**Hand-worked pop-up "useless box" with a tiger**

**Who and why**
- Schools and youth workshops want a desk toy that a class can put together, keep on a table and mend itself. One push opens a box, and a tiger's head looks out. The push achieves nothing else, and that is the joke.

**What it does**
- Works from the left or the right side with one finger, while the other hand steadies the box.
- Finger travel at most 35 mm, push at most 10 N.
- Head hidden when shut. It rises at least 50 mm and ends with its ears at least 20 mm above the box's rim.
- Stays open at the end of the push. Let go earlier, it falls shut by itself.
- A lid lifted by hand always falls back.

**Size and mass**
- Fits 130 mm wide by 140 mm deep in every position, controls included.
- At most 145 mm high shut and 215 mm open.
- At most 250 g.

**Loads**
- A hand against the end stops: 100 N, 50 N on each side.
- 50 N on one side with the other side held.
- 20 N on the lid's front edge, and a 20 N poke at the figure.

**Surroundings**
- Dry rooms, on a flat table. No mains, battery or charging.

**Building and upkeep**
- Goes together with glue and common hand tools.
- Play at the controls can be reset from outside.
- Fixings are catalogue items.

**Volume and maker**
- 100 a year.
- The maker is a small toy and model workshop with saws, a router, a lathe, 3D printers, a laser cutter, a vacuum former and a paint booth. It buys in moulded, turned and sheet-metal parts, wire forms, springs, small motors and fasteners.

**Design reasoning**

## What one push has to do

A finger gives 35 mm and 10 N. From that the head must rise 50 mm and the lid must open well clear of it. I take a 100 mm cube with a 30 mm lid, which leaves 94 mm inside and the lid's underside 127 mm above the table. The lift must fold into that space and grow out of it.

The hardest load is not the weight. It is 50 N on one side while the other is held, which tries to twist the lift.

## Getting 65 mm of head from 30 mm of finger

| Option | Result at these limits | Verdict |
|---|---|---|
| Vertical slide | Head rises only as far as the finger: 35 mm, not 50 | out |
| Swinging arm, folded level | At most 80 mm between centres with 14 mm round ends, so its pivot must stand over 40 mm up to reach the lid at all; the head turns 90° on the way | possible, but the head turns twice as far as on the scissors |
| Scissor lift, one and a half stages | Even with 35 mm of travel the noses top out at 134 mm, so they lift the lid only 7 mm | out |
| Scissor lift, two and a half stages | Noses rise 107 mm and open the lid 44° | chosen |

The main bars have 60 mm between end pivots. Each side has a fixed foot screw 21 mm behind the front and a knob screw that slides from 78 to 48 mm, both 11 mm above the table. The slot's rear end stops the pivots 57 mm apart, short of the 60 mm at which the bars would lie flat and jam.

The noses meet the lid after 8.5 mm of travel. There they rise 4.2 mm for each millimetre of knob, 26.5 mm in front of the hinge. The lid's 0.31 N acts at 48 mm, so the lid alone asks 0.31 × 48 / 26.5 × 4.2 = 2.4 N of the knob before friction. I estimate 6 N with waxed pivots and about 10 N dry.

## Keeping the two sides in step

With loose sides, one knob would drag the other side along and cock its screw in the slot. So the lowest bars become two stiff frames.

With 50 N on one knob and the other held, the foot frame sees 50 N × 53.6 mm = 2.7 N m when open. A flat 14 × 3 mm cross strip would carry about 74 MPa of shear, far beyond plywood. A closed tube of 26 × 14 mm with 3 mm walls carries 2,680 / (2 × 23 × 11 × 3) = 1.8 MPa. It is finger-jointed from four strips and tenoned into the foot bars.

The knob bars are joined by a tie of two plies, with the knob screws clamped in its T-slots.

## Open at the end, shut everywhere else

Friction could hold the lift open, but the same friction would stop it falling shut from half way. I want the hold only at the end, so the tie clicks over a plywood leaf on the floor. The leaf is 34 mm long and 2.5 mm deep, and bends a little over 1 mm. At an assumed 6 GPa it gives about 1.8 N/mm, and its 30° ramp then holds about 1 N before friction. The weights push back with an estimated 0.35 N.

## A lid that rides free

The lifting bars only push under the lid. Nothing links them, so the lid closes with no more than its own weight and can be lifted by hand.

The lid balances beyond 65°. A heel on each hinge knuckle stops it at 48°, so it always falls back. With 20 N on the front edge, the ten heels take 20 × 100 / 15 / 10 = 13 N each.

## Carrying the head

A separate linkage would keep the head level, but adds pivots and play. I fix each head arm to a front bar instead. The head turns 45° with the bar and ends tilted 40° upward, towards a seated user. Its ears rise 65 mm.

The arm sits 12 mm inboard of the bar. A bridge of two glued plies joins them, passing 1 mm behind the foot bar's end. The arm's line lies 6 mm behind the bar's; on the bar's own line the paws would hit the front wall. As placed they clear it by 4.3 mm, against an estimated 3.1 mm of play. A dowel 9 mm behind each lug's rivet sets the head's tilt.

## One thickness of sheet, four dowels, a bag of fixings

At 100 a year no tool is worth making, and nearly every piece is flat. In 3 mm sheet the toy weighs about 165 g with plywood at 0.5 g/cm³. In 5 mm sheet it would come to about 260 g, over the limit, and to more in a denser ply.

| Pieces | Material | Process | What it asks of the shape |
|---|---|---|---|
| Box and lid panels | 3 mm plywood | laser | fingers, 0.1 mm glue room |
| Bars, links, arms | 3 mm plywood | laser | 14 mm wide, 3.2 mm holes |
| Tube, tie, bridges | 3 mm plywood | laser | tenons with 0.4 mm lead-in |
| Knuckles, rings, lugs, carrier, catch, cleats | 3 mm plywood | laser | one flat profile each, stacked where more depth is needed |
| Tiger head | 3 mm plywood | laser | face scored 0.3 mm deep |
| Hinge and lug pins | 3 mm beech rod | sawn, tumbled | plain lengths, 19 and 9 mm |
| 4 screws M3×30, 4 screws M3×12, 10 nuts M3 | zinc-plated steel | bought | the long screws' heads and the short screws' nuts kept from turning |
| 16 + 2 push rivets, 9 and 11 mm | PA6 | bought | two-ply and three-ply grips |

Notches and tenons are set to each batch's measured thickness. There are no cables.

## Putting it together, and getting back in

1. Glue the tube, then add the foot bars with their hub rings and screws.
2. Lay the knob screws in the tie's first ply, glue on the second, and clamp the knob bars.
3. Rivet the two frames together and add the rear bars.
4. Build the head with its arms and front bars, slide it on and rivet it. Add the lifting bars and top links.
5. Wax each side wall where other wood touches it, and screw its two pairs of cleats to it, with a spot of glue under each nut. Fit the side walls, knobs and outer nuts, then the floor with its catch, the rear wall and the front wall. Glue these three to each other and to the cleats, not to the side walls.
6. Glue up the lid, set it on, and push the hinge pins outward from between the hinges.

The heads of the foot and knob screws cannot turn, so a spanner resets all four outer nuts from outside. Threadlocker holds them. Wax goes in through the open lid.

Glued side walls would shut the lift in, and a broken bar would mean cutting a joint. So two screws near the rim hold each side wall, and the foot nut keeps its lower edge within 0.4 mm of its place. The screws' nuts lie flat against the front and rear walls and cannot turn. With 20 N on the open lid's front edge, up to 200 mm from the rear wall's foot, each rear screw takes 20 × 200 / 92 / 2 = 22 N. That is 22 / (6 × 12) = 0.3 MPa on its cleats' glue.

For a repair, take off the outer nuts, the knobs and the four wall screws. Both side walls then come off, and the folded lift is raised off the catch and drawn out sideways. Rivets are cut and renewed. The two lowest frames and the tiger with its front bars are glued, so each is changed whole.

## Check against the brief

| Target | Verdict |
|---|---|
| Either side, one finger | To be tested; both knobs are on one frame |
| Travel 35 mm | Met: 30 mm |
| Push 10 N | To be tested: about 6 N waxed, no margin dry |
| Head hidden; rise 50 mm; ears 20 mm above rim | Met: ears about 63 mm up when shut, under the 100 mm rim; then 65 mm and 28 mm |
| Stays open, else falls shut | To be tested |
| Lid falls back | Met: stop at 48°, balance beyond 65° |
| 130 × 140 mm | Met: 117 × 122 mm, lid at its hand stop |
| Height 145 / 215 mm | Met: 130 mm shut, 191 mm open, 194 mm at the hand stop |
| 250 g | Met: about 165 g, or 217 g in denser ply |
| 100 N on the stops | To be tested; 50 / (3 × 3) = 5.6 MPa at each slot end, 50 / (3 × 3 × 3) = 1.9 MPa at the three floor tabs in each side wall |
| 50 N on one side | To be tested; tube at 1.8 MPa, its tenons at 5.6 MPa |
| 20 N on lid | To be tested; 13 N a heel, 22 N a rear wall screw |
| 20 N on figure | To be tested; about 0.65 N m on each bridge for a poke at the middle, more on one for a poke at the side |
| Dry rooms, flat table, no supply | Met: plywood suits dry rooms, floor and walls end level at the table, and a finger drives it |
| Glue and hand tools; play reset from outside | Met: glue, push rivets and a spanner, which also turns the four outer nuts |
| A class can mend it | Met: both side walls are screwed on and come off, so the lift comes out without cutting a joint of the box |
| Catalogue fixings | Met: ISO 4017 screws, ISO 4032 nuts, push rivets R3090 and R3110 |
| 100 a year | Met: no tooling |

Weak spots still open:
- The push depends on wax. It must be measured dry before release; above 10 N, the lid has to be made lighter.
- The bridges carry every poke at the tiger. The stress in their 10 × 6 mm tenons is still to be worked out, also for a poke at the side; if it is too high, the tenons must grow.
- Pivot play can let one lift stand higher than the other. By how much has to be reckoned from the 0.2 mm in each hole and the 0.4 mm in the knob screws' slots; if it is too much, both must be cut closer.
- With both side walls off, the front and rear walls stand on the floor's glue alone. The repair instructions must say to keep the lid shut and hold these walls.

design.py (build123d, millimetres) builds the pieces and their assembly, and ends with product, the parts list, where each made piece names the folder of its shop programs. Its other words: bodies: what moves as one, the first standing still; joins: how the copies of a body hold; joints: a tree, each at 0 in the pose drawn; holds_by: the pair that keeps a setting, or hand, or load; stops: copies that meet at the end of a range; loops: pins that close a linkage; followers: pushed along until they touch; order: each copy with the way it comes from, and how far; show: about six seconds of the product at work; limbs: a latch, tab or flap that bends as part of its piece; yearly: how many are made in a year; spec: the ratings, loads, sizes and flows of such a product.

FILE: design.py
"""Either of two knobs works a scissor lift, which pushes the lid open and carries a tiger's head up over the rim."""
from math import acos, atan2, degrees, radians, sqrt, tan

from build123d import *

# Sheet and fits
PLY = 3  # set to the measured sheet for each batch: notches, tenons and layers follow it
FIT = 0.1  # glue room of a finger or tab in its notch
PLAY = 0.2  # between plies that turn on each other
LAYER = PLY + PLAY
PIN = 3
BORE = PIN + PLAY
LEAD = 0.4  # lead-in on tenons
RIM = 3  # wood round a mortise

# Box and lid
BOX = 100  # the body is a cube
INSIDE = BOX - 2 * PLY
FINGER, FINGERS, WALL_PITCH, FLOOR_PITCH = 11.5, 3, 28, 27
LID_HIGH = 30
LID_FINGER, TOP_FINGERS, TOP_PITCH, SKIRT_FINGERS, SKIRT_PITCH = 5.7, 7, 12.4, 2, 12

# Hinges: the axis lies on the outer edge of the rear rim, so that the square corners never meet
HINGE_X = 25
EYE_R, EYE_ROOM = 4.5, 5  # the eye, and the depth of the notch that it turns in
HINGE_PLAY = 0.3  # between knuckles, and round the pin
KNUCKLE_STEP = PLY + HINGE_PLAY
WALL_KNUCKLES, LID_KNUCKLES = 3, 2
HINGE_WIDE = (WALL_KNUCKLES + LID_KNUCKLES) * KNUCKLE_STEP - HINGE_PLAY
HINGE_PIN_LONG = 19
LEG_THICK, LEG_LONG = 3, 18
TAB_NEAR, TAB_FAR = 6, 12  # from the axis to the middle of a knuckle's two tabs
RIM_RELIEF = 1  # the hinged edges stand back from the axis
PIN_WAY = 2.5  # between the hinges they stand further back, where the pins go in
# Each knuckle's heel meets the other panel before the lid's skirt meets the lifting bars, and far short of its balance at 68 degrees.
# So the lid always falls back. 20 N on its edge puts 13 N on each of the ten heels.
LID_STOP, HEEL_REACH, HEEL_PAD = 48, 17, 4

# Scissor lift. Its pivots, the slots and the noses' tracks under the lid are rubbed with wax: one knob then works it with 6 N at most (10 N dry).
BAR_WIDE = 14
HOLE_PITCH = 15
HALF_BAR = 2 * HOLE_PITCH
NOSE = 5  # the lifting bar is longer by this at the end that pushes the lid
FOOT_Y, FOOT_Z = 21, 11
SPAN, STROKE = 27, 30  # from the foot to the knob when open, and the knob's travel
SLOT = 3.4  # M3 clearance; the left wall has the same slot and hole
KNOB_PLAY = 0.4  # the knobs run clear of the walls

# As in a lifting table, the lowest bars make two stiff frames, so that the sides keep in step and no screw cocks in its slot.
# A finger-jointed tube joins the foot bars: 50 N on one knob with the other held twists it with 2.7 N m, 1.8 MPa in its walls.
TUBE_AT, TUBE_WIDE, TUBE_TENON = 25, 26, 7  # from the foot to its middle, and its size along the bars
# A tie of two plies joins the knob bars. Both knob screws are clamped in its T-slots.
TIE_BELOW, TIE_ABOVE, TIE_TENON, TIE_NOTCH = 6.5, 12, 7, 6  # along the bars from the screws' axis, and the notch's width from side to side

# At the open end the tie clicks over a plywood leaf, which bends 1 mm. That holds 1.6 N against the weights' 0.35 N; elsewhere the lift sinks shut.
LEAF_LONG, LEAF_THICK, LEAF_CLEAR = 34, 2.5, 1.5
CATCH_FOOT, CATCH_TENON, CATCH_TIP, CATCH_RAMP, CATCH_R = 14, 10, 3, 30, 1.5
CATCH_SWING = 2.3  # degrees that the leaf can bend above the floor

# Head: each arm is fixed to a front bar by a bridge of two plies, which passes behind the foot bar's end
BRIDGE_TURN, BRIDGE_OUT, BRIDGE_ASIDE = 218, 11, 1  # its place about the front bar's lower hole
BRIDGE_THICK = 2 * PLY  # glued face to face
BRIDGE_WIDE, BRIDGE_TENON = 16, 10  # its shoulders place the arm: 0.2 on the sheet moves a lug 0.3, which the rivets' end play takes
ARM_BACK, ARM_HEEL = 6, 5  # the arm lies behind the front bar's line, and starts below its lower hole
ARM_SHANK, ARM_SPARE_HOLE, ARM_CRANK, ARM_BEND = 34, 21, 12, 16  # the paws stand 4.3 mm behind the front wall; all pivots' play takes 3.1 at most
LUG_REACH, TENON = 7, 9
LUG_PIN_AT, LUG_PIN_LONG, LUG_TAIL_WIDE = 9, 3 * PLY, 9  # a dowel behind the eye sets the head's tilt
CARRIER_LONG, CARRIER_WIDE, CARRIER_R = 51, 20, 3
HEAD_RIVETS, HEAD_TILT = 30, 40

# Tiger's right half, as runs of arcs: a start, then a middle and an end for each arc
HEAD_OUTLINE = [(0, 16.5), (5.3, 15.7), (10, 13.5), (14.5, 17), (20, 17.6), (25.2, 14), (27, 8), (24.2, 2), (18, -1),
                (16.7, -7.5), (12, -12.8), (12.5, -16.5), (10, -19.2), (5, -18.8), (3, -15), (1.5, -15.2), (0, -15.3)]
FACE_ARCS = {
    "ear": [(13, 11.5), (18, 13), (22, 10), (22, 5.5), (18.8, 2.3), (17, 7.7), (13, 11.5)],
    "brow": [(12.8, 7), (12.3, 8.1), (11, 8.7), (9.3, 8.6), (7.5, 8.5), (5.8, 10.3), (8, 12.3), (9.8, 11.8), (10.3, 10.4), (9.4, 9.8), (8.4, 10.1)],
    "eye": [(9.7, 5), (7.3, 7.1), (4.9, 5), (4.4, 1.8), (4.9, -1.4), (7.3, -3.5), (9.7, -1.4), (10.2, 1.8), (9.7, 5)],
    "pupil": [(8, 2), (7.2, 2.7), (6.4, 2), (6.1, 0.3), (6.4, -1.4), (7.2, -2.1), (8, -1.4), (8.3, 0.3), (8, 2)],
    "upper stripe": [(17, -4.2), (15, -3.8), (13, -3.8), (15, -5), (16.2, -6.8)],
    "lower stripe": [(14.4, -9.6), (12.8, -8.2), (10.8, -7.7), (11.9, -9.6), (12.3, -11.6)],
    "paw": [(11.2, -12.9), (7, -11.7), (3.3, -14.2)],
    "inner toe": [(5.5, -15.2), (4.9, -16.7), (5.8, -18.2)],
    "outer toe": [(8.6, -15.6), (8, -17.1), (9, -18.6)],
    "muzzle": [(3.1, -6.3), (3.4, -8.4), (0, -8.5)],
    "tongue": [(2, -9.1), (1.9, -11.1), (1.5, -13.2), (1, -14.1), (0, -14.5)],
}
FOREHEAD_ARCS = [(6, 13.6, 15.5), (4, 11.2, 12.5), (3, 8.4, 9.1)]  # half width, height of the ends and of the middle
NOSE_Y, NOSE_R = -5.1, 1.7
SCORE_WIDE, SCORE_DEEP = 0.5, 0.3

# Bought parts: ISO 4017 M3x30 and M3x12, ISO 4032 M3, and nylon push rivets for 3 mm holes
SCREW_LONG, SCREW_HEAD_HIGH = 30, 2  # each long screw's hexagon head is trapped in the wood, so that its nut can be set from outside
SCREW_SPARE = 1.5  # beyond a knob's nut
FLATS, NUT_HIGH = 5.5, 2.4
# Two screws hold each side wall, so that it comes off for repairs. Their nuts lie behind cleats, flat against the front and rear walls, and cannot turn.
WALL_SCREW_LONG, WALL_SCREW_Z = 12, 92
WALL_SCREW_Y = PLY + FLATS / 2 + FIT  # from the box's front and rear faces
CLEAT_PLIES, CLEAT_DEEP, CLEAT_HIGH = 2, 7.5, 12  # the lifting bars pass 2 mm in front of the rear cleats
RIVET_HEAD_D, RIVET_HEAD_HIGH, RIVET_FLARE_D, RIVET_TIP_D = 6.4, 1.6, 3.9, 2.8
SHORT_RIVET, RIVET_PIN_D, RIVET_SLIT = 9, 1.6, 0.6
LONG_RIVET = 11

# Layers: the distance from the box's middle to a ply's inner face
WALL_X = INSIDE / 2
INNER_RINGS, OUTER_RINGS = 3, 2  # glued on a foot bar as the hub for its screw
HUB_CLEAR = 0.7  # between that hub and the wall
RISING_X = WALL_X - HUB_CLEAR - (OUTER_RINGS + 1) * PLY  # bars that rise toward the rear
FALLING_X = RISING_X + LAYER  # bars that fall toward the rear
HUB_X = RISING_X - INNER_RINGS * PLY
KNOB_X = WALL_X + PLY + KNOB_PLAY
KNOB_HEAD_X = KNOB_X + PLY + NUT_HIGH + SCREW_SPARE - SCREW_LONG
LUG_X = 19.5
ARM_X = LUG_X + 2 * PLY
BRIDGE_GAP = FALLING_X - ARM_X - PLY
RIGHT, LEFT = SIDES = (1, -1)
X = Vector(1, 0, 0)


def meet(a, reach_a, b, reach_b):
    """The pivot where two links from a and b meet, to the left of the way from a to b."""
    way, gap = (b - a).normalized(), (b - a).length
    along = (reach_a**2 - reach_b**2 + gap**2) / (2 * gap)
    return a + way * along + X.cross(way) * sqrt(reach_a**2 - along**2)


# Pivots, open
FOOT = Vector(0, FOOT_Y, FOOT_Z)
KNOB = FOOT + (0, SPAN, 0)
LOW_CROSS = meet(FOOT, HALF_BAR, KNOB, HALF_BAR)
UP_BACK, UP_FRONT = LOW_CROSS - FOOT, LOW_CROSS - KNOB
MID_FRONT, MID_REAR = LOW_CROSS + UP_FRONT, LOW_CROSS + UP_BACK
HIGH_CROSS = MID_FRONT + UP_BACK
TOP_FRONT, TOP_REAR = HIGH_CROSS + UP_FRONT, HIGH_CROSS + UP_BACK
TOP_CROSS = TOP_FRONT + UP_BACK
NOSE_END = TOP_CROSS + UP_BACK.normalized() * (HALF_BAR + NOSE)
GAZE = Vector(0, -1, 0).rotate(Axis.X, -HEAD_TILT)
# Front bar and head arm are both drawn along x from the middle rear knee
ARM_PLANE = Plane(MID_REAR, UP_FRONT, X)
ARM_ELBOW = Vector(ARM_SHANK, -ARM_BACK)
ARM_TIP = ARM_ELBOW + Vector(ARM_CRANK, 0).rotate(Axis.Z, ARM_BEND)
ARM_EYE = ARM_PLANE.from_local_coords(ARM_TIP)
LUG_PIN = ARM_EYE - GAZE * LUG_PIN_AT
BRIDGE = Rot(0, 0, BRIDGE_TURN) * Pos(BRIDGE_OUT, BRIDGE_ASIDE)
HINGE = Vector(0, BOX, BOX)
# The lid's top lies on the round ends of the lifting bars
LID_PROP = NOSE_END - HINGE
LID_OPEN = degrees(acos((LID_HIGH - PLY - BAR_WIDE / 2) / LID_PROP.length) + atan2(LID_PROP.Y, LID_PROP.Z))


def wall_fingers(mode):
    """The fingers, or the notches for them, on a wall's two upright edges."""
    with BuildSketch() as rows:
        with Locations((0, BOX / 2)), GridLocations(BOX - PLY, WALL_PITCH, 2, FINGERS):
            Rectangle(PLY, FINGER + FIT * (mode == Mode.SUBTRACT))
    return rows.sketch


def floor_notches():
    """The notches for the floor's tabs in a wall's lower edge."""
    with BuildSketch() as row:
        with Locations((0, PLY / 2)), GridLocations(FLOOR_PITCH, 0, FINGERS, 1):
            Rectangle(FINGER + FIT, PLY)
    return row.sketch


def skirt_fingers(mode):
    """The fingers, or the notches for them, on a skirt's two upright edges."""
    with BuildSketch() as rows:
        with Locations((0, LID_HIGH / 2)), GridLocations(BOX - PLY, SKIRT_PITCH, 2, SKIRT_FINGERS):
            Rectangle(PLY, LID_FINGER + FIT * (mode == Mode.SUBTRACT))
    return rows.sketch


def top_notches():
    """The notches for the lid top's tabs in a skirt's upper edge."""
    with BuildSketch() as row:
        with Locations((0, LID_HIGH - PLY / 2)), GridLocations(TOP_PITCH, 0, TOP_FINGERS, 1):
            Rectangle(LID_FINGER + FIT, PLY)
    return row.sketch


def hinge_cuts(knuckles):
    """What a hinged edge along y = 0 loses: its reliefs, the room for the eyes, and the seats of the knuckles' tabs."""
    with BuildSketch() as cuts:
        Rectangle(BOX, 2 * RIM_RELIEF)
        Rectangle(2 * HINGE_X, 2 * PIN_WAY)
        with GridLocations(2 * HINGE_X, 0, 2, 1):
            Rectangle(HINGE_WIDE + 2 * HINGE_PLAY, 2 * EYE_ROOM)
            with GridLocations(2 * KNUCKLE_STEP, 0, knuckles, 1):
                Rectangle(PLY + FIT, 2 * TAB_NEAR + PLY + FIT)
            with GridLocations(2 * KNUCKLE_STEP, 2 * TAB_FAR, knuckles, 2):
                Rectangle(PLY + FIT, PLY + FIT)
    return cuts.sketch


def make_floor():
    with BuildPart() as floor:
        with BuildSketch():
            Rectangle(INSIDE, INSIDE)
            with PolarLocations((BOX - PLY) / 2, 4), GridLocations(0, FLOOR_PITCH, 1, FINGERS):
                Rectangle(PLY, FINGER)
            with Locations((0, KNOB.Y + LEAF_LONG + CATCH_FOOT / 2 - BOX / 2)):  # for the catch
                Rectangle(PLY + FIT, CATCH_TENON + FIT, mode=Mode.SUBTRACT)
        extrude(amount=PLY)
    return floor.part


def make_front_wall():
    with BuildPart() as wall:
        with BuildSketch():
            Rectangle(INSIDE, BOX, align=(Align.CENTER, Align.MIN))
            add(wall_fingers(Mode.ADD))
            add(floor_notches(), mode=Mode.SUBTRACT)
        extrude(amount=PLY)
    return wall.part


def make_rear_wall():
    with BuildPart() as wall:
        add(make_front_wall())
        with BuildSketch():
            with Locations((0, BOX)):
                add(hinge_cuts(WALL_KNUCKLES))
        extrude(amount=PLY, mode=Mode.SUBTRACT)
    return wall.part


def make_side_wall():
    """The rear is toward +x."""
    with BuildPart() as wall:
        with BuildSketch():
            Rectangle(BOX, BOX, align=(Align.CENTER, Align.MIN))
            add(wall_fingers(Mode.SUBTRACT), mode=Mode.SUBTRACT)
            add(floor_notches(), mode=Mode.SUBTRACT)
            with Locations((0, WALL_SCREW_Z)), GridLocations(BOX - 2 * WALL_SCREW_Y, 0, 2, 1):
                Circle(BORE / 2, mode=Mode.SUBTRACT)
            with Locations((FOOT_Y - BOX / 2, FOOT_Z)):
                Circle(BORE / 2, mode=Mode.SUBTRACT)
                with Locations((SPAN + STROKE / 2, 0)):
                    SlotOverall(STROKE + SLOT, SLOT, mode=Mode.SUBTRACT)
        extrude(amount=PLY)
    return wall.part


def make_lid_top():
    with BuildPart() as top:
        with BuildSketch():
            Rectangle(INSIDE, INSIDE)
            with PolarLocations((BOX - PLY) / 2, 4), GridLocations(0, TOP_PITCH, 1, TOP_FINGERS):
                Rectangle(PLY, LID_FINGER)
        extrude(amount=PLY)
    return top.part


def make_lid_front():
    with BuildPart() as skirt:
        with BuildSketch():
            Rectangle(INSIDE, LID_HIGH, align=(Align.CENTER, Align.MIN))
            add(skirt_fingers(Mode.ADD))
            add(top_notches(), mode=Mode.SUBTRACT)
        extrude(amount=PLY)
    return skirt.part


def make_lid_rear():
    with BuildPart() as skirt:
        add(make_lid_front())
        extrude(hinge_cuts(LID_KNUCKLES), amount=PLY, mode=Mode.SUBTRACT)
    return skirt.part


def make_lid_side():
    with BuildPart() as skirt:
        with BuildSketch():
            Rectangle(BOX, LID_HIGH, align=(Align.CENTER, Align.MIN))
            add(skirt_fingers(Mode.SUBTRACT), mode=Mode.SUBTRACT)
            add(top_notches(), mode=Mode.SUBTRACT)
        extrude(amount=PLY)
    return skirt.part


def make_hinge_knuckle():
    """An eye with a leg that lies on the outside of its panel (+x), two tabs through it, and a heel that stops the lid."""
    stop = Vector(0, -1).rotate(Axis.Z, LID_STOP)  # the other panel's outer face
    toe = stop * HEEL_REACH
    with BuildPart() as knuckle:
        with BuildSketch() as outline:
            Polygon((0, 0), (EYE_R / 2, 0), toe - stop * HEEL_PAD, toe, toe + stop.rotate(Axis.Z, 90) * HEEL_PAD, (LEG_THICK, LEG_LONG), (0, LEG_LONG), align=None)  # leg and heel
            fillet([outline.vertices().sort_by(Axis.X)[-1], outline.vertices().group_by(Axis.Y)[-1].sort_by(Axis.X)[-1]], LEG_THICK / 2)
            with Locations((-PLY / 4, 0)):  # the eye bulges inward through its panel
                SlotCenterToCenter(PLY / 2, 2 * EYE_R)
            Rectangle(PLY, TAB_NEAR + PLY / 2, align=(Align.MAX, Align.MIN))
            with Locations((0, TAB_FAR)):
                Rectangle(PLY, PLY, align=(Align.MAX, Align.CENTER))
            chamfer([v for v in outline.vertices() if v.X < -PLY / 2 and v.Y > TAB_NEAR], LEAD)
            Circle((PIN + HINGE_PLAY) / 2, mode=Mode.SUBTRACT)
        extrude(amount=PLY)
    return knuckle.part


def make_hinge_pin():
    with BuildPart() as pin:
        with BuildSketch():
            Circle(PIN / 2)
        extrude(amount=HINGE_PIN_LONG)
    return pin.part


def make_lug_pin():
    with BuildPart() as pin:
        with BuildSketch():
            Circle(PIN / 2)
        extrude(amount=LUG_PIN_LONG)
    return pin.part


def bar(long, holes):
    """A round-ended bar along x from its first hole."""
    with BuildPart() as strip:
        with BuildSketch():
            with Locations((long / 2, 0)):
                SlotCenterToCenter(long, BAR_WIDE)
            with Locations([(x, 0) for x in holes]):
                Circle(BORE / 2, mode=Mode.SUBTRACT)
        extrude(amount=PLY)
    return strip.part


def make_scissor_bar():
    return bar(2 * HALF_BAR, range(0, 2 * HALF_BAR + 1, HOLE_PITCH))


def make_lifting_bar():
    return bar(2 * HALF_BAR + NOSE, range(0, 2 * HALF_BAR + 1, HOLE_PITCH))


def make_short_link():
    return bar(HALF_BAR, range(0, HALF_BAR + 1, HOLE_PITCH))


def make_foot_bar():
    """A scissor bar with two mortises for the tube's webs."""
    with BuildPart() as strip:
        add(bar(2 * HALF_BAR, (0, HALF_BAR, 2 * HALF_BAR)))
        with BuildSketch():
            with Locations((TUBE_AT, 0)), GridLocations(TUBE_WIDE - PLY, 0, 2, 1):
                Rectangle(PLY + FIT, TUBE_TENON + FIT)
        extrude(amount=PLY, mode=Mode.SUBTRACT)
    return strip.part


def make_knob_bar():
    """A scissor bar with a mortise for both plies of the tie."""
    with BuildPart() as strip:
        add(bar(2 * HALF_BAR, (0, HALF_BAR, 2 * HALF_BAR)))
        with BuildSketch():
            with Locations((TIE_ABOVE - TIE_TENON / 2, 0)):
                Rectangle(TIE_TENON + FIT, 2 * PLY + FIT)
        extrude(amount=PLY, mode=Mode.SUBTRACT)
    return strip.part


def make_front_bar():
    """A scissor bar with a tail for the bridge."""
    wide, high = BRIDGE_THICK / 2 + RIM, BRIDGE_TENON / 2 + RIM
    with BuildPart() as strip:
        with BuildSketch():
            with Locations((HALF_BAR, 0)):
                SlotCenterToCenter(2 * HALF_BAR, BAR_WIDE)
            with BuildSketch(mode=Mode.PRIVATE) as tail:  # slanted to clear the top link when folded
                Polygon((-BRIDGE_OUT, -high), (wide, -high), (wide, high), (RIM / 2 - wide, high), (-BRIDGE_OUT, 0), align=None)
                fillet([v for v in tail.vertices() if v.X > -BRIDGE_OUT / 2], RIM)
            with Locations(BRIDGE):
                add(tail.sketch)
                Rectangle(BRIDGE_THICK + FIT, BRIDGE_TENON + FIT, mode=Mode.SUBTRACT)
            with Locations([(x, 0) for x in range(0, 2 * HALF_BAR + 1, HOLE_PITCH)]):
                Circle(BORE / 2, mode=Mode.SUBTRACT)
        extrude(amount=PLY)
    return strip.part


def tube_fingers(across, mode):
    """The fingers, or the notches for them, on the two long edges of a tube's side."""
    with BuildSketch() as rows:
        with GridLocations(FLOOR_PITCH, across - PLY, FINGERS, 2):
            Rectangle(FINGER + FIT * (mode == Mode.SUBTRACT), PLY)
    return rows.sketch


def make_tube_cover():
    with BuildPart() as cover:
        with BuildSketch():
            Rectangle(2 * RISING_X, TUBE_WIDE)
            add(tube_fingers(TUBE_WIDE, Mode.SUBTRACT), mode=Mode.SUBTRACT)
        extrude(amount=PLY)
    return cover.part


def make_tube_web():
    with BuildPart() as web:
        with BuildSketch() as outline:
            Rectangle(2 * RISING_X, BAR_WIDE - 2 * PLY)
            add(tube_fingers(BAR_WIDE, Mode.ADD))
            Rectangle(2 * (RISING_X + PLY), TUBE_TENON)
            chamfer([v for v in outline.vertices() if abs(v.X) > RISING_X + PLY / 2], LEAD)
        extrude(amount=PLY)
    return web.part


def make_knob_tie():
    """One of two plies. The screws lie along x, and the catch meets the notch's floor."""
    with BuildPart() as tie:
        with BuildSketch() as outline:
            with Locations((0, TIE_ABOVE)):
                Rectangle(2 * FALLING_X, TIE_ABOVE + TIE_BELOW, align=(Align.CENTER, Align.MAX))
                Rectangle(2 * (FALLING_X + PLY), TIE_TENON, align=(Align.CENTER, Align.MAX))
            chamfer([v for v in outline.vertices() if abs(v.X) > FALLING_X + PLY / 2], LEAD)
            with PolarLocations(KNOB_HEAD_X, 2):
                Rectangle(FALLING_X - KNOB_HEAD_X, PIN + FIT, align=(Align.MIN, Align.CENTER), mode=Mode.SUBTRACT)
                Rectangle(PLY, FLATS + FIT, align=(Align.MAX, Align.CENTER), mode=Mode.SUBTRACT)
            Rectangle(TIE_NOTCH, TIE_BELOW, align=(Align.CENTER, Align.MAX), mode=Mode.SUBTRACT)
        extrude(amount=PLY)
    return tie.part


def make_catch():
    """Stands on the floor at y = 0, with its foot toward +x. Its two ramps meet on the knobs' axis when the box is open."""
    peak, top, slope = FOOT_Z - PLY, LEAF_CLEAR + LEAF_THICK, tan(radians(CATCH_RAMP))
    with BuildPart() as catch:
        with BuildSketch() as outline:
            Polygon((-CATCH_TIP, LEAF_CLEAR), (LEAF_LONG, LEAF_CLEAR), (LEAF_LONG, 0), (LEAF_LONG + CATCH_FOOT, 0), (LEAF_LONG + CATCH_FOOT, top),
                    ((peak - top) / slope, top), (0, peak), (-CATCH_TIP, peak - CATCH_TIP * slope), align=None)
            fillet(outline.vertices().sort_by(Axis.Y)[-1], CATCH_R)
            fillet(outline.vertices().sort_by_distance((LEAF_LONG, LEAF_CLEAR, 0))[0], LEAF_CLEAR / 2)
            with Locations((LEAF_LONG + CATCH_FOOT / 2, 0)):
                Rectangle(CATCH_TENON, PLY, align=(Align.CENTER, Align.MAX))
            chamfer(outline.vertices().group_by(Axis.Y)[0], LEAD)
        extrude(amount=PLY)
    return catch.part


def make_bridge():
    """One of two plies."""
    with BuildPart() as bridge:
        with BuildSketch() as outline:
            Rectangle(BRIDGE_GAP, BRIDGE_WIDE)
            Rectangle(BRIDGE_GAP + 2 * PLY, BRIDGE_TENON)
            chamfer([v for v in outline.vertices() if abs(v.X) > (BRIDGE_GAP + PLY) / 2], LEAD)
        extrude(amount=PLY)
    return bridge.part


def make_head_arm():
    """Runs beside the front bar from the bridge, and its cranked end carries the head."""
    with BuildPart() as arm:
        with BuildSketch():
            with Locations(((ARM_SHANK - ARM_HEEL) / 2, -ARM_BACK)):
                SlotCenterToCenter(ARM_SHANK + ARM_HEEL, BAR_WIDE)
            SlotCenterPoint((ARM_ELBOW + ARM_TIP) / 2, ARM_TIP, BAR_WIDE)
            with Locations(BRIDGE):
                RectangleRounded(BRIDGE_THICK + 2 * RIM, BRIDGE_TENON + 2 * RIM, RIM)
                Rectangle(BRIDGE_THICK + FIT, BRIDGE_TENON + FIT, mode=Mode.SUBTRACT)
            with Locations((ARM_SPARE_HOLE, -ARM_BACK), ARM_TIP):
                Circle(BORE / 2, mode=Mode.SUBTRACT)
            with Locations(ARM_PLANE.to_local_coords(LUG_PIN)):
                Circle((PIN + FIT) / 2, mode=Mode.SUBTRACT)
        extrude(amount=PLY)
    return arm.part


def make_ring():
    """Spacer, and outside the wall the knob."""
    with BuildPart() as ring:
        with BuildSketch():
            Circle(BAR_WIDE / 2)
            Circle(BORE / 2, mode=Mode.SUBTRACT)
        extrude(amount=PLY)
    return ring.part


def make_lock_ring():
    """Keeps a foot screw's head from turning in its hub."""
    with BuildPart() as ring:
        with BuildSketch():
            Circle(BAR_WIDE / 2)
            RegularPolygon((FLATS + FIT) / 2, 6, major_radius=False, mode=Mode.SUBTRACT)
        extrude(amount=PLY)
    return ring.part


def make_cleat():
    """One of two plies, glued by its edge at x = 0 to the front or rear wall."""
    with BuildPart() as cleat:
        with BuildSketch():
            Rectangle(CLEAT_DEEP, CLEAT_HIGH, align=(Align.MIN, Align.CENTER))
            with Locations((WALL_SCREW_Y - PLY, 0)):
                Circle(BORE / 2, mode=Mode.SUBTRACT)
        extrude(amount=PLY)
    return cleat.part


def make_carrier_lug():
    """A ring with a shoulder and a tenon for the carrier toward +x, and a tail for the dowel."""
    with BuildPart() as lug:
        with BuildSketch() as outline:
            Circle(BAR_WIDE / 2)
            Rectangle(LUG_REACH, BAR_WIDE, align=(Align.MIN, Align.CENTER))
            Rectangle(LUG_REACH + PLY, TENON, align=(Align.MIN, Align.CENTER))
            chamfer(outline.vertices().group_by(Axis.X)[-1], LEAD)
            SlotCenterPoint((-LUG_PIN_AT / 2, 0), (0, 0), LUG_TAIL_WIDE)
            with Locations((-LUG_PIN_AT, 0)):
                Circle((PIN + FIT) / 2, mode=Mode.SUBTRACT)
            Circle(BORE / 2, mode=Mode.SUBTRACT)
        extrude(amount=PLY)
    return lug.part


def make_carrier():
    with BuildPart() as carrier:
        with BuildSketch():
            RectangleRounded(CARRIER_LONG, CARRIER_WIDE, CARRIER_R)
            with GridLocations(2 * LUG_X + PLY, 0, 2, 1):
                Rectangle(PLY + FIT, TENON + FIT, mode=Mode.SUBTRACT)
            with GridLocations(HEAD_RIVETS, 0, 2, 1):
                Circle(BORE / 2, mode=Mode.SUBTRACT)
        extrude(amount=PLY)
    return carrier.part


def arcs(points, side):
    """A run of three-point arcs, on the head's right or left half."""
    points = [(side * x, y) for x, y in points]
    return [Edge.make_three_point_arc(*points[i : i + 3]) for i in range(0, len(points) - 1, 2)]


def face_strokes():
    """The middle lines of the scores that form the tiger's features, by name."""
    strokes = {f"{hand} {name}": arcs(points, side) for name, points in FACE_ARCS.items() for side, hand in zip(SIDES, ("right", "left"))}
    strokes["nose"] = arcs([(0, NOSE_Y + NOSE_R), (NOSE_R, NOSE_Y), (0, NOSE_Y - NOSE_R), (-NOSE_R, NOSE_Y), (0, NOSE_Y + NOSE_R)], RIGHT)
    for k, (half, ends, middle) in enumerate(FOREHEAD_ARCS, 1):
        strokes[f"forehead stripe {k}"] = arcs([(-half, ends), (0, middle), (half, ends)], RIGHT)
    strokes["forehead stem"] = [Edge.make_line((0, FOREHEAD_ARCS[0][2]), (0, FOREHEAD_ARCS[-1][2]))]
    return strokes


def make_tiger_head():
    with BuildPart() as head:
        with BuildSketch():
            with BuildLine():
                add(arcs(HEAD_OUTLINE, RIGHT) + arcs(HEAD_OUTLINE, LEFT))
            make_face()
            with GridLocations(HEAD_RIVETS, 0, 2, 1):
                Circle(BORE / 2, mode=Mode.SUBTRACT)
        extrude(amount=PLY, dir=(0, 0, 1))
        with BuildSketch(Plane.XY.offset(PLY)):
            for stroke in face_strokes().values():
                for edge in stroke:
                    SlotArc(edge, SCORE_WIDE)
        extrude(amount=SCORE_DEEP, dir=(0, 0, -1), mode=Mode.SUBTRACT)
    return head.part


def hexagon_screw(long):
    with BuildPart() as screw:
        with BuildSketch():
            RegularPolygon(FLATS / 2, 6, major_radius=False)
        extrude(amount=SCREW_HEAD_HIGH)
        Cylinder(PIN / 2, long, align=(Align.CENTER, Align.CENTER, Align.MAX))
        chamfer(screw.edges().group_by(Axis.Z)[0], LEAD)
    return screw.part


def make_screw():
    return hexagon_screw(SCREW_LONG)


def make_wall_screw():
    return hexagon_screw(WALL_SCREW_LONG)


def make_nut():
    with BuildPart() as nut:
        with BuildSketch():
            RegularPolygon(FLATS / 2, 6, major_radius=False)
            Circle(PIN / 2, mode=Mode.SUBTRACT)
        extrude(amount=NUT_HIGH)
    return nut.part


def push_rivet(long, grip):
    """As set: the pin under the domed head has spread the split shank behind the grip."""
    rim = RIVET_HEAD_HIGH / 3
    with BuildPart() as rivet:
        with BuildSketch(Plane.XZ):
            with BuildLine():
                Polyline((0, RIVET_HEAD_HIGH), (0, -long), (RIVET_TIP_D / 2, -long), (RIVET_FLARE_D / 2, -grip - LEAD), (RIVET_FLARE_D / 2, -grip),
                         (PIN / 2, -grip), (PIN / 2, 0), (RIVET_HEAD_D / 2, 0), (RIVET_HEAD_D / 2, rim))
                TangentArc((0, RIVET_HEAD_HIGH), (RIVET_HEAD_D / 2, rim), tangent=(1, 0))
            make_face()
        revolve(axis=Axis.Z)
        with BuildSketch(Plane.XY.offset(-long)):
            Rectangle(RIVET_HEAD_D, RIVET_SLIT)
            Rectangle(RIVET_SLIT, RIVET_HEAD_D)
            Circle(RIVET_PIN_D / 2, mode=Mode.SUBTRACT)
        extrude(amount=long / 2, mode=Mode.SUBTRACT)
    return rivet.part


def make_short_rivet():
    return push_rivet(SHORT_RIVET, 2 * PLY + PLAY)


def make_long_rivet():
    return push_rivet(LONG_RIVET, 3 * PLY)


def flat(side, layer, start, way=(0, 1, 0)):
    """The place of a plywood piece in a layer of the right or left side, from a pivot along a way."""
    return Plane(start + X * (layer if side == RIGHT else -layer - PLY), way, X).location


def axial(side, face, pivot, outward=1, way=(0, 1, 0)):
    """The place of a fastener on a face of the right or left side; its +z points outward (1) or inward (-1)."""
    return Plane(pivot + X * side * face, way, X * side * outward).location


def across(pivot, normal, start):
    """The place of a piece that runs from side to side, with its lower face at start along the normal from a pivot."""
    return Plane(pivot + normal * start, X, normal).location


def upright(y, z):
    """The place of a front or rear panel whose front face lies at y."""
    return Plane((0, y + PLY, z), X, (0, -1, 0)).location


def knuckle_places(count, way):
    """Both hinges' knuckles on one panel, with their legs up (1) or down (-1)."""
    middles = [side * HINGE_X + (2 * k - count + 1) * KNUCKLE_STEP for side in SIDES for k in range(count)]
    return [Plane(HINGE + X * (x - way * PLY / 2), (0, 1, 0), X * way).location for x in middles]


LID = Location(HINGE) * Rot(-LID_OPEN, 0, 0) * Location(-HINGE)
CARRIER = Plane(ARM_EYE + GAZE * LUG_REACH, X, GAZE).location
SIDE_FOOT = Vector(0, BOX / 2, 0)
# Front and rear: the wall's inner face at the height of the wall screws, and the way from it into the box
CLEAT_SEATS = [(Vector(0, PLY, WALL_SCREW_Z), Vector(0, 1, 0)), (Vector(0, BOX - PLY, WALL_SCREW_Z), Vector(0, -1, 0))]
WALL_SCREWS_AT = [seat + way * (WALL_SCREW_Y - PLY) for seat, way in CLEAT_SEATS]
TUBE_WAY = UP_BACK.normalized()
TUBE, TUBE_FACE, TIE_FACE = FOOT + TUBE_WAY * TUBE_AT, X.cross(TUBE_WAY), X.cross(UP_FRONT).normalized()
BRIDGE_PLANE = Plane(ARM_PLANE.location * BRIDGE)
# The right top link lies outside its bars, the left one inside
TOP_LINK_X = {RIGHT: FALLING_X, LEFT: RISING_X - LAYER}
TOP_RIVET_X = {RIGHT: FALLING_X + PLY, LEFT: RISING_X + PLY}

if __name__ == "__main__":
    side_wall, lid_side, knuckle, hinge_pin = make_side_wall(), make_lid_side(), make_hinge_knuckle(), make_hinge_pin()
    foot_bar, knob_bar, front_bar, scissor_bar = make_foot_bar(), make_knob_bar(), make_front_bar(), make_scissor_bar()
    lifting_bar, short_link, ring, lock_ring = make_lifting_bar(), make_short_link(), make_ring(), make_lock_ring()
    tube_cover, tube_web, knob_tie = make_tube_cover(), make_tube_web(), make_knob_tie()
    bridge, head_arm, lug, lug_pin = make_bridge(), make_head_arm(), make_carrier_lug(), make_lug_pin()
    screw, nut, short_rivet, long_rivet = make_screw(), make_nut(), make_short_rivet(), make_long_rivet()
    cleat, wall_screw = make_cleat(), make_wall_screw()
    assembly = Compound(children=[
        Location((0, BOX / 2, 0)) * make_floor(),  # Floor-1
        upright(0, 0) * make_front_wall(),  # Front wall-1
        upright(BOX - PLY, 0) * make_rear_wall(),  # Rear wall-1
        *[flat(s, WALL_X, SIDE_FOOT) * side_wall for s in SIDES],  # Side wall
        LID * Location((0, BOX / 2, BOX + LID_HIGH - PLY)) * make_lid_top(),  # Lid top-1
        LID * upright(0, BOX) * make_lid_front(),  # Lid front-1
        LID * upright(BOX - PLY, BOX) * make_lid_rear(),  # Lid rear-1
        *[LID * flat(s, WALL_X, SIDE_FOOT + (0, 0, BOX)) * lid_side for s in SIDES],  # Lid side
        *[place * knuckle for place in knuckle_places(WALL_KNUCKLES, -1)],  # Hinge knuckle
        *[LID * place * knuckle for place in knuckle_places(LID_KNUCKLES, 1)],  # Hinge knuckle
        *[axial(s, HINGE_X + HINGE_WIDE / 2, HINGE, -1) * hinge_pin for s in SIDES],  # Hinge pin
        Plane((-PLY / 2, KNOB.Y, PLY), (0, 1, 0), X).location * make_catch(),  # Catch-1
        *[flat(s, RISING_X, FOOT, UP_BACK) * foot_bar for s in SIDES],  # Foot bar
        *[across(TUBE, TUBE_FACE, start) * tube_cover for start in (-BAR_WIDE / 2, BAR_WIDE / 2 - PLY)],  # Tube cover
        *[across(TUBE, TUBE_WAY, start) * tube_web for start in (-TUBE_WIDE / 2, TUBE_WIDE / 2 - PLY)],  # Tube web
        *[flat(s, FALLING_X, KNOB, UP_FRONT) * knob_bar for s in SIDES],  # Knob bar
        *[across(KNOB, TIE_FACE, start) * knob_tie for start in (-PLY, 0)],  # Knob tie
        *[flat(s, RISING_X, MID_FRONT, UP_BACK) * scissor_bar for s in SIDES],  # Scissor bar
        *[flat(s, FALLING_X, MID_REAR, UP_FRONT) * front_bar for s in SIDES],  # Front bar
        *[flat(s, RISING_X, TOP_FRONT, UP_BACK) * lifting_bar for s in SIDES],  # Lifting bar
        *[flat(s, TOP_LINK_X[s], TOP_REAR, UP_FRONT) * short_link for s in SIDES],  # Short link
        *[across(BRIDGE_PLANE.origin + X * s * (FALLING_X - BRIDGE_GAP / 2), BRIDGE_PLANE.x_dir, start) * bridge for start in (-PLY, 0) for s in SIDES],  # Bridge
        *[flat(s, ARM_X, MID_REAR, UP_FRONT) * head_arm for s in SIDES],  # Head arm
        *[flat(s, LUG_X, ARM_EYE, GAZE) * lug for s in SIDES],  # Carrier lug
        *[axial(s, LUG_X, LUG_PIN) * lug_pin for s in SIDES],  # Lug pin
        CARRIER * make_carrier(),  # Carrier-1
        CARRIER * Location((0, 0, PLY)) * make_tiger_head(),  # Tiger head-1
        *[flat(s, LUG_X + PLY, ARM_EYE) * ring for s in SIDES],  # Ring
        *[flat(s, KNOB_X, KNOB) * ring for s in SIDES],  # Ring
        *[flat(s, RISING_X - (k + 1) * PLY, FOOT) * ring for k in range(INNER_RINGS) for s in SIDES],  # Ring
        *[flat(s, RISING_X + (k + 1) * PLY, FOOT) * ring for k in range(OUTER_RINGS) for s in SIDES],  # Ring
        *[flat(s, HUB_X - PLY, FOOT) * lock_ring for s in SIDES],  # Lock ring
        *[flat(s, WALL_X - (k + 1) * PLY, seat, way) * cleat for seat, way in CLEAT_SEATS for k in range(CLEAT_PLIES) for s in SIDES],  # Cleat
        *[axial(s, WALL_X + PLY, p) * wall_screw for p in WALL_SCREWS_AT for s in SIDES],  # Wall screw
        *[axial(s, HUB_X, FOOT, -1) * screw for s in SIDES],  # Screw
        *[axial(s, KNOB_HEAD_X, KNOB, -1, TIE_FACE) * screw for s in SIDES],  # Screw
        *[axial(s, WALL_X + PLY + PLAY, FOOT) * nut for s in SIDES],  # Nut
        *[axial(s, FALLING_X + PLY, KNOB, 1, UP_FRONT) * nut for s in SIDES],  # Nut
        *[axial(s, KNOB_X + PLY, KNOB) * nut for s in SIDES],  # Nut
        *[axial(s, WALL_X - CLEAT_PLIES * PLY, p, -1, (0, 0, 1)) * nut for p in WALL_SCREWS_AT for s in SIDES],  # Nut
        *[axial(s, FALLING_X + PLY, p) * short_rivet for p in (LOW_CROSS, MID_FRONT, MID_REAR, HIGH_CROSS, TOP_FRONT) for s in SIDES],  # Short rivet
        *[axial(s, TOP_RIVET_X[s], p) * short_rivet for p in (TOP_REAR, TOP_CROSS) for s in SIDES],  # Short rivet
        *[CARRIER * Location((s * HEAD_RIVETS / 2, 0, 2 * PLY)) * short_rivet for s in SIDES],  # Short rivet
        *[axial(s, ARM_X + PLY, ARM_EYE) * long_rivet for s in SIDES],  # Long rivet
    ])


def copy(piece, pair, side):
    """The name of the right or left copy in a piece's first, second, ... pair."""
    return f"{piece}-{2 * pair - (side == RIGHT)}"


def at(side, layer, pivot):
    """A pivot on the outer face of a layer."""
    return list(pivot + X * side * (layer + PLY))


def put(copies, way, travel=15):
    return {"put": copies, "from": list(way), "travel": travel}


def hinge(name, on, moves, place):
    return {"name": name, "type": "hinge", "on": on, "moves": moves, "at": place, "axis": [1, 0, 0]}


def loop(a, b, place):
    return {"between": [a, b], "at": place, "axis": [1, 0, 0]}


def half(side, hand):
    """What the right or left side adds to the bodies, joins, joints, loops and steps of assembly."""
    c = lambda piece, *pairs: [copy(piece, pair, side) for pair in pairs]
    foot_bar, knob_bar, rear_bar, front_bar, lifter, top_link = (copy(p, 1, side) for p in ("Foot bar", "Knob bar", "Scissor bar", "Front bar", "Lifting bar", "Short link"))
    wall, lock_ring, arm, lug, lug_pin, eye_rivet = (copy(p, 1, side) for p in ("Side wall", "Lock ring", "Head arm", "Carrier lug", "Lug pin", "Long rivet"))
    bridge = c("Bridge", 1, 2)
    eye_ring, knob, *hub = c("Ring", *range(1, 3 + INNER_RINGS + OUTER_RINGS))
    inner_hub, outer_hub = [*hub[:INNER_RINGS], lock_ring], hub[INNER_RINGS:]
    foot_screw, knob_screw = c("Screw", 1, 2)
    foot_nut, inner_nut, knob_nut, *wall_nuts = c("Nut", *range(1, 6))
    cleats, wall_screws = c("Cleat", *range(1, 2 * CLEAT_PLIES + 1)), c("Wall screw", 1, 2)
    low, mid_front, mid_rear, high, top_front, top_rear, top, cheek = c("Short rivet", *range(1, 9))
    rear_body, lifter_body, link_body = (f"{hand} {name}" for name in ("rear bar", "lifting bar", "top link"))
    out, inward = X * side, X * -side
    # Each rivet stays with the ply behind which its tail spreads
    gripped = {foot_bar: [low, mid_rear], rear_bar: [mid_front, high], lifter: [top_front], lug: [eye_rivet], "Carrier-1": [cheek], top_link: []}
    gripped[rear_bar if side == RIGHT else top_link].append(top_rear)
    gripped[lifter if side == RIGHT else top_link].append(top)
    # A push rivet goes in unspread, and its pin then spreads the shank
    joins = [[rivet, ply, "snap"] for ply, rivets in gripped.items() for rivet in rivets]
    for row in ([foot_bar, *inner_hub], [foot_bar, *outer_hub], bridge, *([front_bar, ply, arm] for ply in bridge), [arm, eye_ring, lug, "Carrier-1"], [arm, lug_pin, lug]):
        joins += [[a, b, "glue"] for a, b in zip(row, row[1:])]
    joins += [[foot_bar, ply, "glue"] for ply in COVERS + WEBS] + [[knob_bar, ply, "glue"] for ply in TIES]
    # The side walls are held by their screws alone
    for panel, plies, wall_nut in (("Front wall-1", cleats[:CLEAT_PLIES], wall_nuts[0]), ("Rear wall-1", cleats[CLEAT_PLIES:], wall_nuts[1])):
        joins += [[panel, ply, "glue"] for ply in plies] + [[a, b, "glue"] for a, b in zip(plies, [*plies[1:], wall_nut])]
    # The outer nuts leave running play, and are secured with medium threadlocker, which a spanner undoes
    joins += [[foot_nut, foot_screw, "glue"], [knob_nut, knob_screw, "glue"]]
    return {
        "frame": [*cleats, *wall_screws, *wall_nuts],
        "foot frame": [foot_bar, *inner_hub, *outer_hub, foot_screw, foot_nut, *gripped[foot_bar]],
        "knob frame": [knob_bar, knob_screw, inner_nut, knob, knob_nut],
        "head": [front_bar, *bridge, arm, eye_ring, lug, lug_pin, eye_rivet, cheek],
        "bodies": [(rear_body, [rear_bar, *gripped[rear_bar]]), (lifter_body, [lifter, *gripped[lifter]]), (link_body, [top_link, *gripped[top_link]])],
        "joins": joins,
        "joints": [hinge(f"{hand} middle front knee", "knob frame", rear_body, at(side, RISING_X, MID_FRONT)),
                   hinge(f"{hand} top front knee", "head", lifter_body, at(side, RISING_X, TOP_FRONT)),
                   hinge(f"{hand} top rear knee", rear_body, link_body, at(side, RISING_X, TOP_REAR))],
        "loops": [loop(rear_body, "head", at(side, RISING_X, HIGH_CROSS)), loop(lifter_body, link_body, at(side, RISING_X, TOP_CROSS))],
        "stops": [{"joint": "knobs.slide", "at": end, "between": [knob_screw, wall]} for end in (0, STROKE)],
        "foot steps": [{"group": f"{hand} foot", "steps": [{"put": [foot_bar]}, *[put([r], inward) for r in inner_hub], put([foot_screw], inward, 35), *[put([r], out, 25) for r in outer_hub]]},
                       put([f"@{hand} foot"], out)],
        "knob steps": [put([knob_bar], out, 20), put([inner_nut], out)],
        "head steps": [{"group": f"{hand} arm", "steps": [{"put": [arm]}, put([lug_pin], inward), put([eye_ring], inward), put([lug], inward), put([eye_rivet], out), *[put([ply], out) for ply in bridge], put([front_bar], out)]},
                       put([f"@{hand} arm"], -GAZE)],
        "lower steps": [put([low], out), put([rear_bar], UP_BACK, 20), put([mid_front], out)],
        "upper steps": [put([mid_rear, high], out), put([lifter], UP_BACK, 20), put([top_front], out), put([top_link], out if side == RIGHT else inward), put([top_rear, top], out)],
        "wall steps": [{"group": f"{hand} wall", "steps": [{"put": [wall]}, *[put([ply], inward) for ply in cleats], put(wall_nuts, inward), put(wall_screws, out)]},
                       put([f"@{hand} wall"], out), put([knob], out), put([foot_nut, knob_nut], out)],
    }


def both(key):
    return [item for side in HALVES for item in side[key]]


COVERS, WEBS, TIES = ([f"{piece}-1", f"{piece}-2"] for piece in ("Tube cover", "Tube web", "Knob tie"))
HALVES = [half(RIGHT, "right"), half(LEFT, "left")]
WALLS = ["Front wall-1", "Rear wall-1", "Side wall-1", "Side wall-2"]
SKIRTS = ["Lid front-1", "Lid rear-1", "Lid side-1", "Lid side-2"]
KNUCKLES = [f"Hinge knuckle-{k + 1}" for k in range(2 * (WALL_KNUCKLES + LID_KNUCKLES))]
ON_WALL, ON_LID = KNUCKLES[: 2 * WALL_KNUCKLES], KNUCKLES[2 * WALL_KNUCKLES :]
LID_UP, LID_BACK = (list(way.rotate(Axis.X, -LID_OPEN)) for way in (Vector(0, 0, 1), Vector(0, 1, 0)))
PLYWOOD = ["Floor", "Front wall", "Rear wall", "Side wall", "Lid top", "Lid front", "Lid rear", "Lid side", "Hinge knuckle", "Catch", "Foot bar", "Tube cover", "Tube web", "Knob bar",
           "Knob tie", "Scissor bar", "Front bar", "Lifting bar", "Short link", "Bridge", "Head arm", "Carrier lug", "Carrier", "Tiger head", "Ring", "Lock ring", "Cleat"]
RIVET = {"finish": "black plastic", "material": "PA6", "grams": 0.13, "flexible": True}

product = {
    "name": "Laser-cut wooden useless box",
    "yearly": 100,
    "pieces": {
        **{name: {"folder": name.lower().replace(" ", "_"), "material": "plywood", "finish": "maple"} for name in PLYWOOD},
        "Hinge pin": {"folder": "hinge_pin", "material": "beech", "finish": "beech"},
        "Lug pin": {"folder": "lug_pin", "material": "beech", "finish": "beech"},
        "Screw": {"bought": "ISO4017 M3x30", "finish": "zinc steel"},
        "Wall screw": {"bought": "ISO4017 M3x12", "finish": "zinc steel"},
        "Nut": {"bought": "ISO4032 M3", "finish": "zinc steel"},
        "Short rivet": {"bought": "nylon push rivet R3090", **RIVET},
        "Long rivet": {"bought": "nylon push rivet R3110", **RIVET},
    },
    "bodies": {
        "frame": ["Floor-1", *WALLS, *both("frame")],
        "lid": ["Lid top-1", *SKIRTS, *ON_LID],
        "foot frame": [*COVERS, *WEBS, *both("foot frame")],
        "knob frame": [*TIES, *both("knob frame")],
        "head": ["Carrier-1", "Tiger head-1", *both("head")],
        **dict(both("bodies")),
    },
    "joins": [
        *[["Floor-1", wall, "glue"] for wall in WALLS[:2]],
        *[["Lid top-1", skirt, "glue"] for skirt in SKIRTS],
        *[[a, b, "glue"] for a in SKIRTS[:2] for b in SKIRTS[2:]],
        *[[knuckle, "Rear wall-1", "glue"] for knuckle in ON_WALL],
        *[[knuckle, "Lid rear-1", "glue"] for knuckle in ON_LID],
        ["Hinge pin-1", ON_WALL[0], "glue"],
        ["Hinge pin-2", ON_WALL[-1], "glue"],
        ["Catch-1", "Floor-1", "glue"],
        *[[cover, web, "glue"] for cover in COVERS for web in WEBS],
        [*TIES, "glue"],
        ["Tiger head-1", "Carrier-1", "glue"],
        *both("joins"),
    ],
    "joints": [
        # Both knobs are on one frame, whose screws slide and turn in the walls' slots
        {"name": "knobs", "type": "turn-slide", "on": "frame", "moves": "knob frame", "at": list(KNOB), "axis": [0, 1, 0], "about": [1, 0, 0], "range": [0, STROKE],
         "holds_by": "hand"},  # open, it rests on the catch; let go before the click, it sinks shut
        hinge("foot", "frame", "foot frame", list(FOOT)),
        hinge("middle rear knee", "foot frame", "head", list(MID_REAR)),
        *both("joints"),
        {"name": "lid", "type": "hinge", "on": "frame", "moves": "lid", "at": list(HINGE), "axis": [-1, 0, 0], "range": [-LID_OPEN, LID_STOP - LID_OPEN]},
    ],
    "loops": [loop("foot frame", "knob frame", list(LOW_CROSS)), *both("loops")],
    "limbs": [{"name": "catch", "of": "Catch-1", "box": [[-2 * CATCH_TIP, 0, -1], [LEAF_LONG - 1, FOOT_Z, PLY + 1]],
               "at": [0, KNOB.Y + LEAF_LONG - 1, PLY + LEAF_CLEAR + LEAF_THICK / 2], "axis": [1, 0, 0], "range": [0, CATCH_SWING]}],
    "followers": [{"joint": "lid", "between": ["Lid top-1", "Lifting bar-1"], "toward": -1}, {"joint": "catch", "between": ["catch", TIES[1]], "toward": -1}],
    "stops": [*both("stops"), {"joint": "lid", "at": -LID_OPEN, "between": ["Lid front-1", "Front wall-1"]},
              {"joint": "lid", "at": LID_STOP - LID_OPEN, "between": ["Lid rear-1", ON_WALL[0]]}],
    "order": [
        {"put": COVERS[:1]},
        put(WEBS, TUBE_FACE),
        put(COVERS[1:], TUBE_FACE),
        *both("foot steps"),
        {"group": "knobs", "steps": [{"put": TIES[:1]}, put([copy("Screw", 2, side) for side in SIDES], TIE_FACE), put(TIES[1:], TIE_FACE), *both("knob steps")]},
        put(["@knobs"], (0, 1, 0), 50),
        *both("lower steps"),
        {"group": "tiger", "steps": [{"put": ["Carrier-1"]}, put(["Tiger head-1"], GAZE), put([copy("Short rivet", 8, side) for side in SIDES], GAZE), *both("head steps")]},
        put(["@tiger"], (0, 1, 0), 70),
        *both("upper steps"),
        *both("wall steps"),
        {"group": "base", "steps": [{"put": ["Floor-1"]}, put(["Catch-1"], (0, 0, 1))]},
        put(["@base"], (0, 0, -1)),
        {"group": "back", "steps": [{"put": ["Rear wall-1"]}, put(ON_WALL, (0, 1, 0))]},
        put(["@back"], (0, 1, 0)),
        put(["Front wall-1"], (0, -1, 0)),
        {"group": "cover", "steps": [{"put": ["Lid top-1"]}, {"put": ["Lid side-1"], "from": [1, 0, 0], "travel": 10}, {"put": ["Lid side-2"], "from": [-1, 0, 0], "travel": 10},
                                     {"put": ["Lid front-1"], "from": [-v for v in LID_BACK], "travel": 10}, {"put": ["Lid rear-1"], "from": LID_BACK, "travel": 10},
                                     {"put": ON_LID, "from": LID_BACK, "travel": 15}]},
        {"put": ["@cover"], "from": LID_UP, "travel": 40},
        *[{"put": [copy("Hinge pin", 1, side)], "path": [[-side * (HINGE_PIN_LONG + 1), 0, 0], [0, 40, -16]]} for side in SIDES],
    ],
    "show": [
        {"move": {"knobs.slide": STROKE}, "seconds": 1.5},
        {"move": {"knobs.slide": STROKE / 2}, "seconds": 1},
        {"move": {"knobs.slide": STROKE}, "seconds": 1},
        {"move": {"knobs.slide": 0}, "seconds": 2},
    ],
    # Worked by hand: the toy has no motor, cell, switch or cable
    "spec": {
        "size": [117, 121, 191],
        "grams": 165,
        "work": [{"drive": "knobs.slide", "by": "finger", "out": "lid", "travel": 44}],
        "loads": [{"joint": "knobs.slide", "newtons": 100}, {"joint": "lid", "newtons": 20}],  # a hand against the stops: 50 N on each knob
    },
}
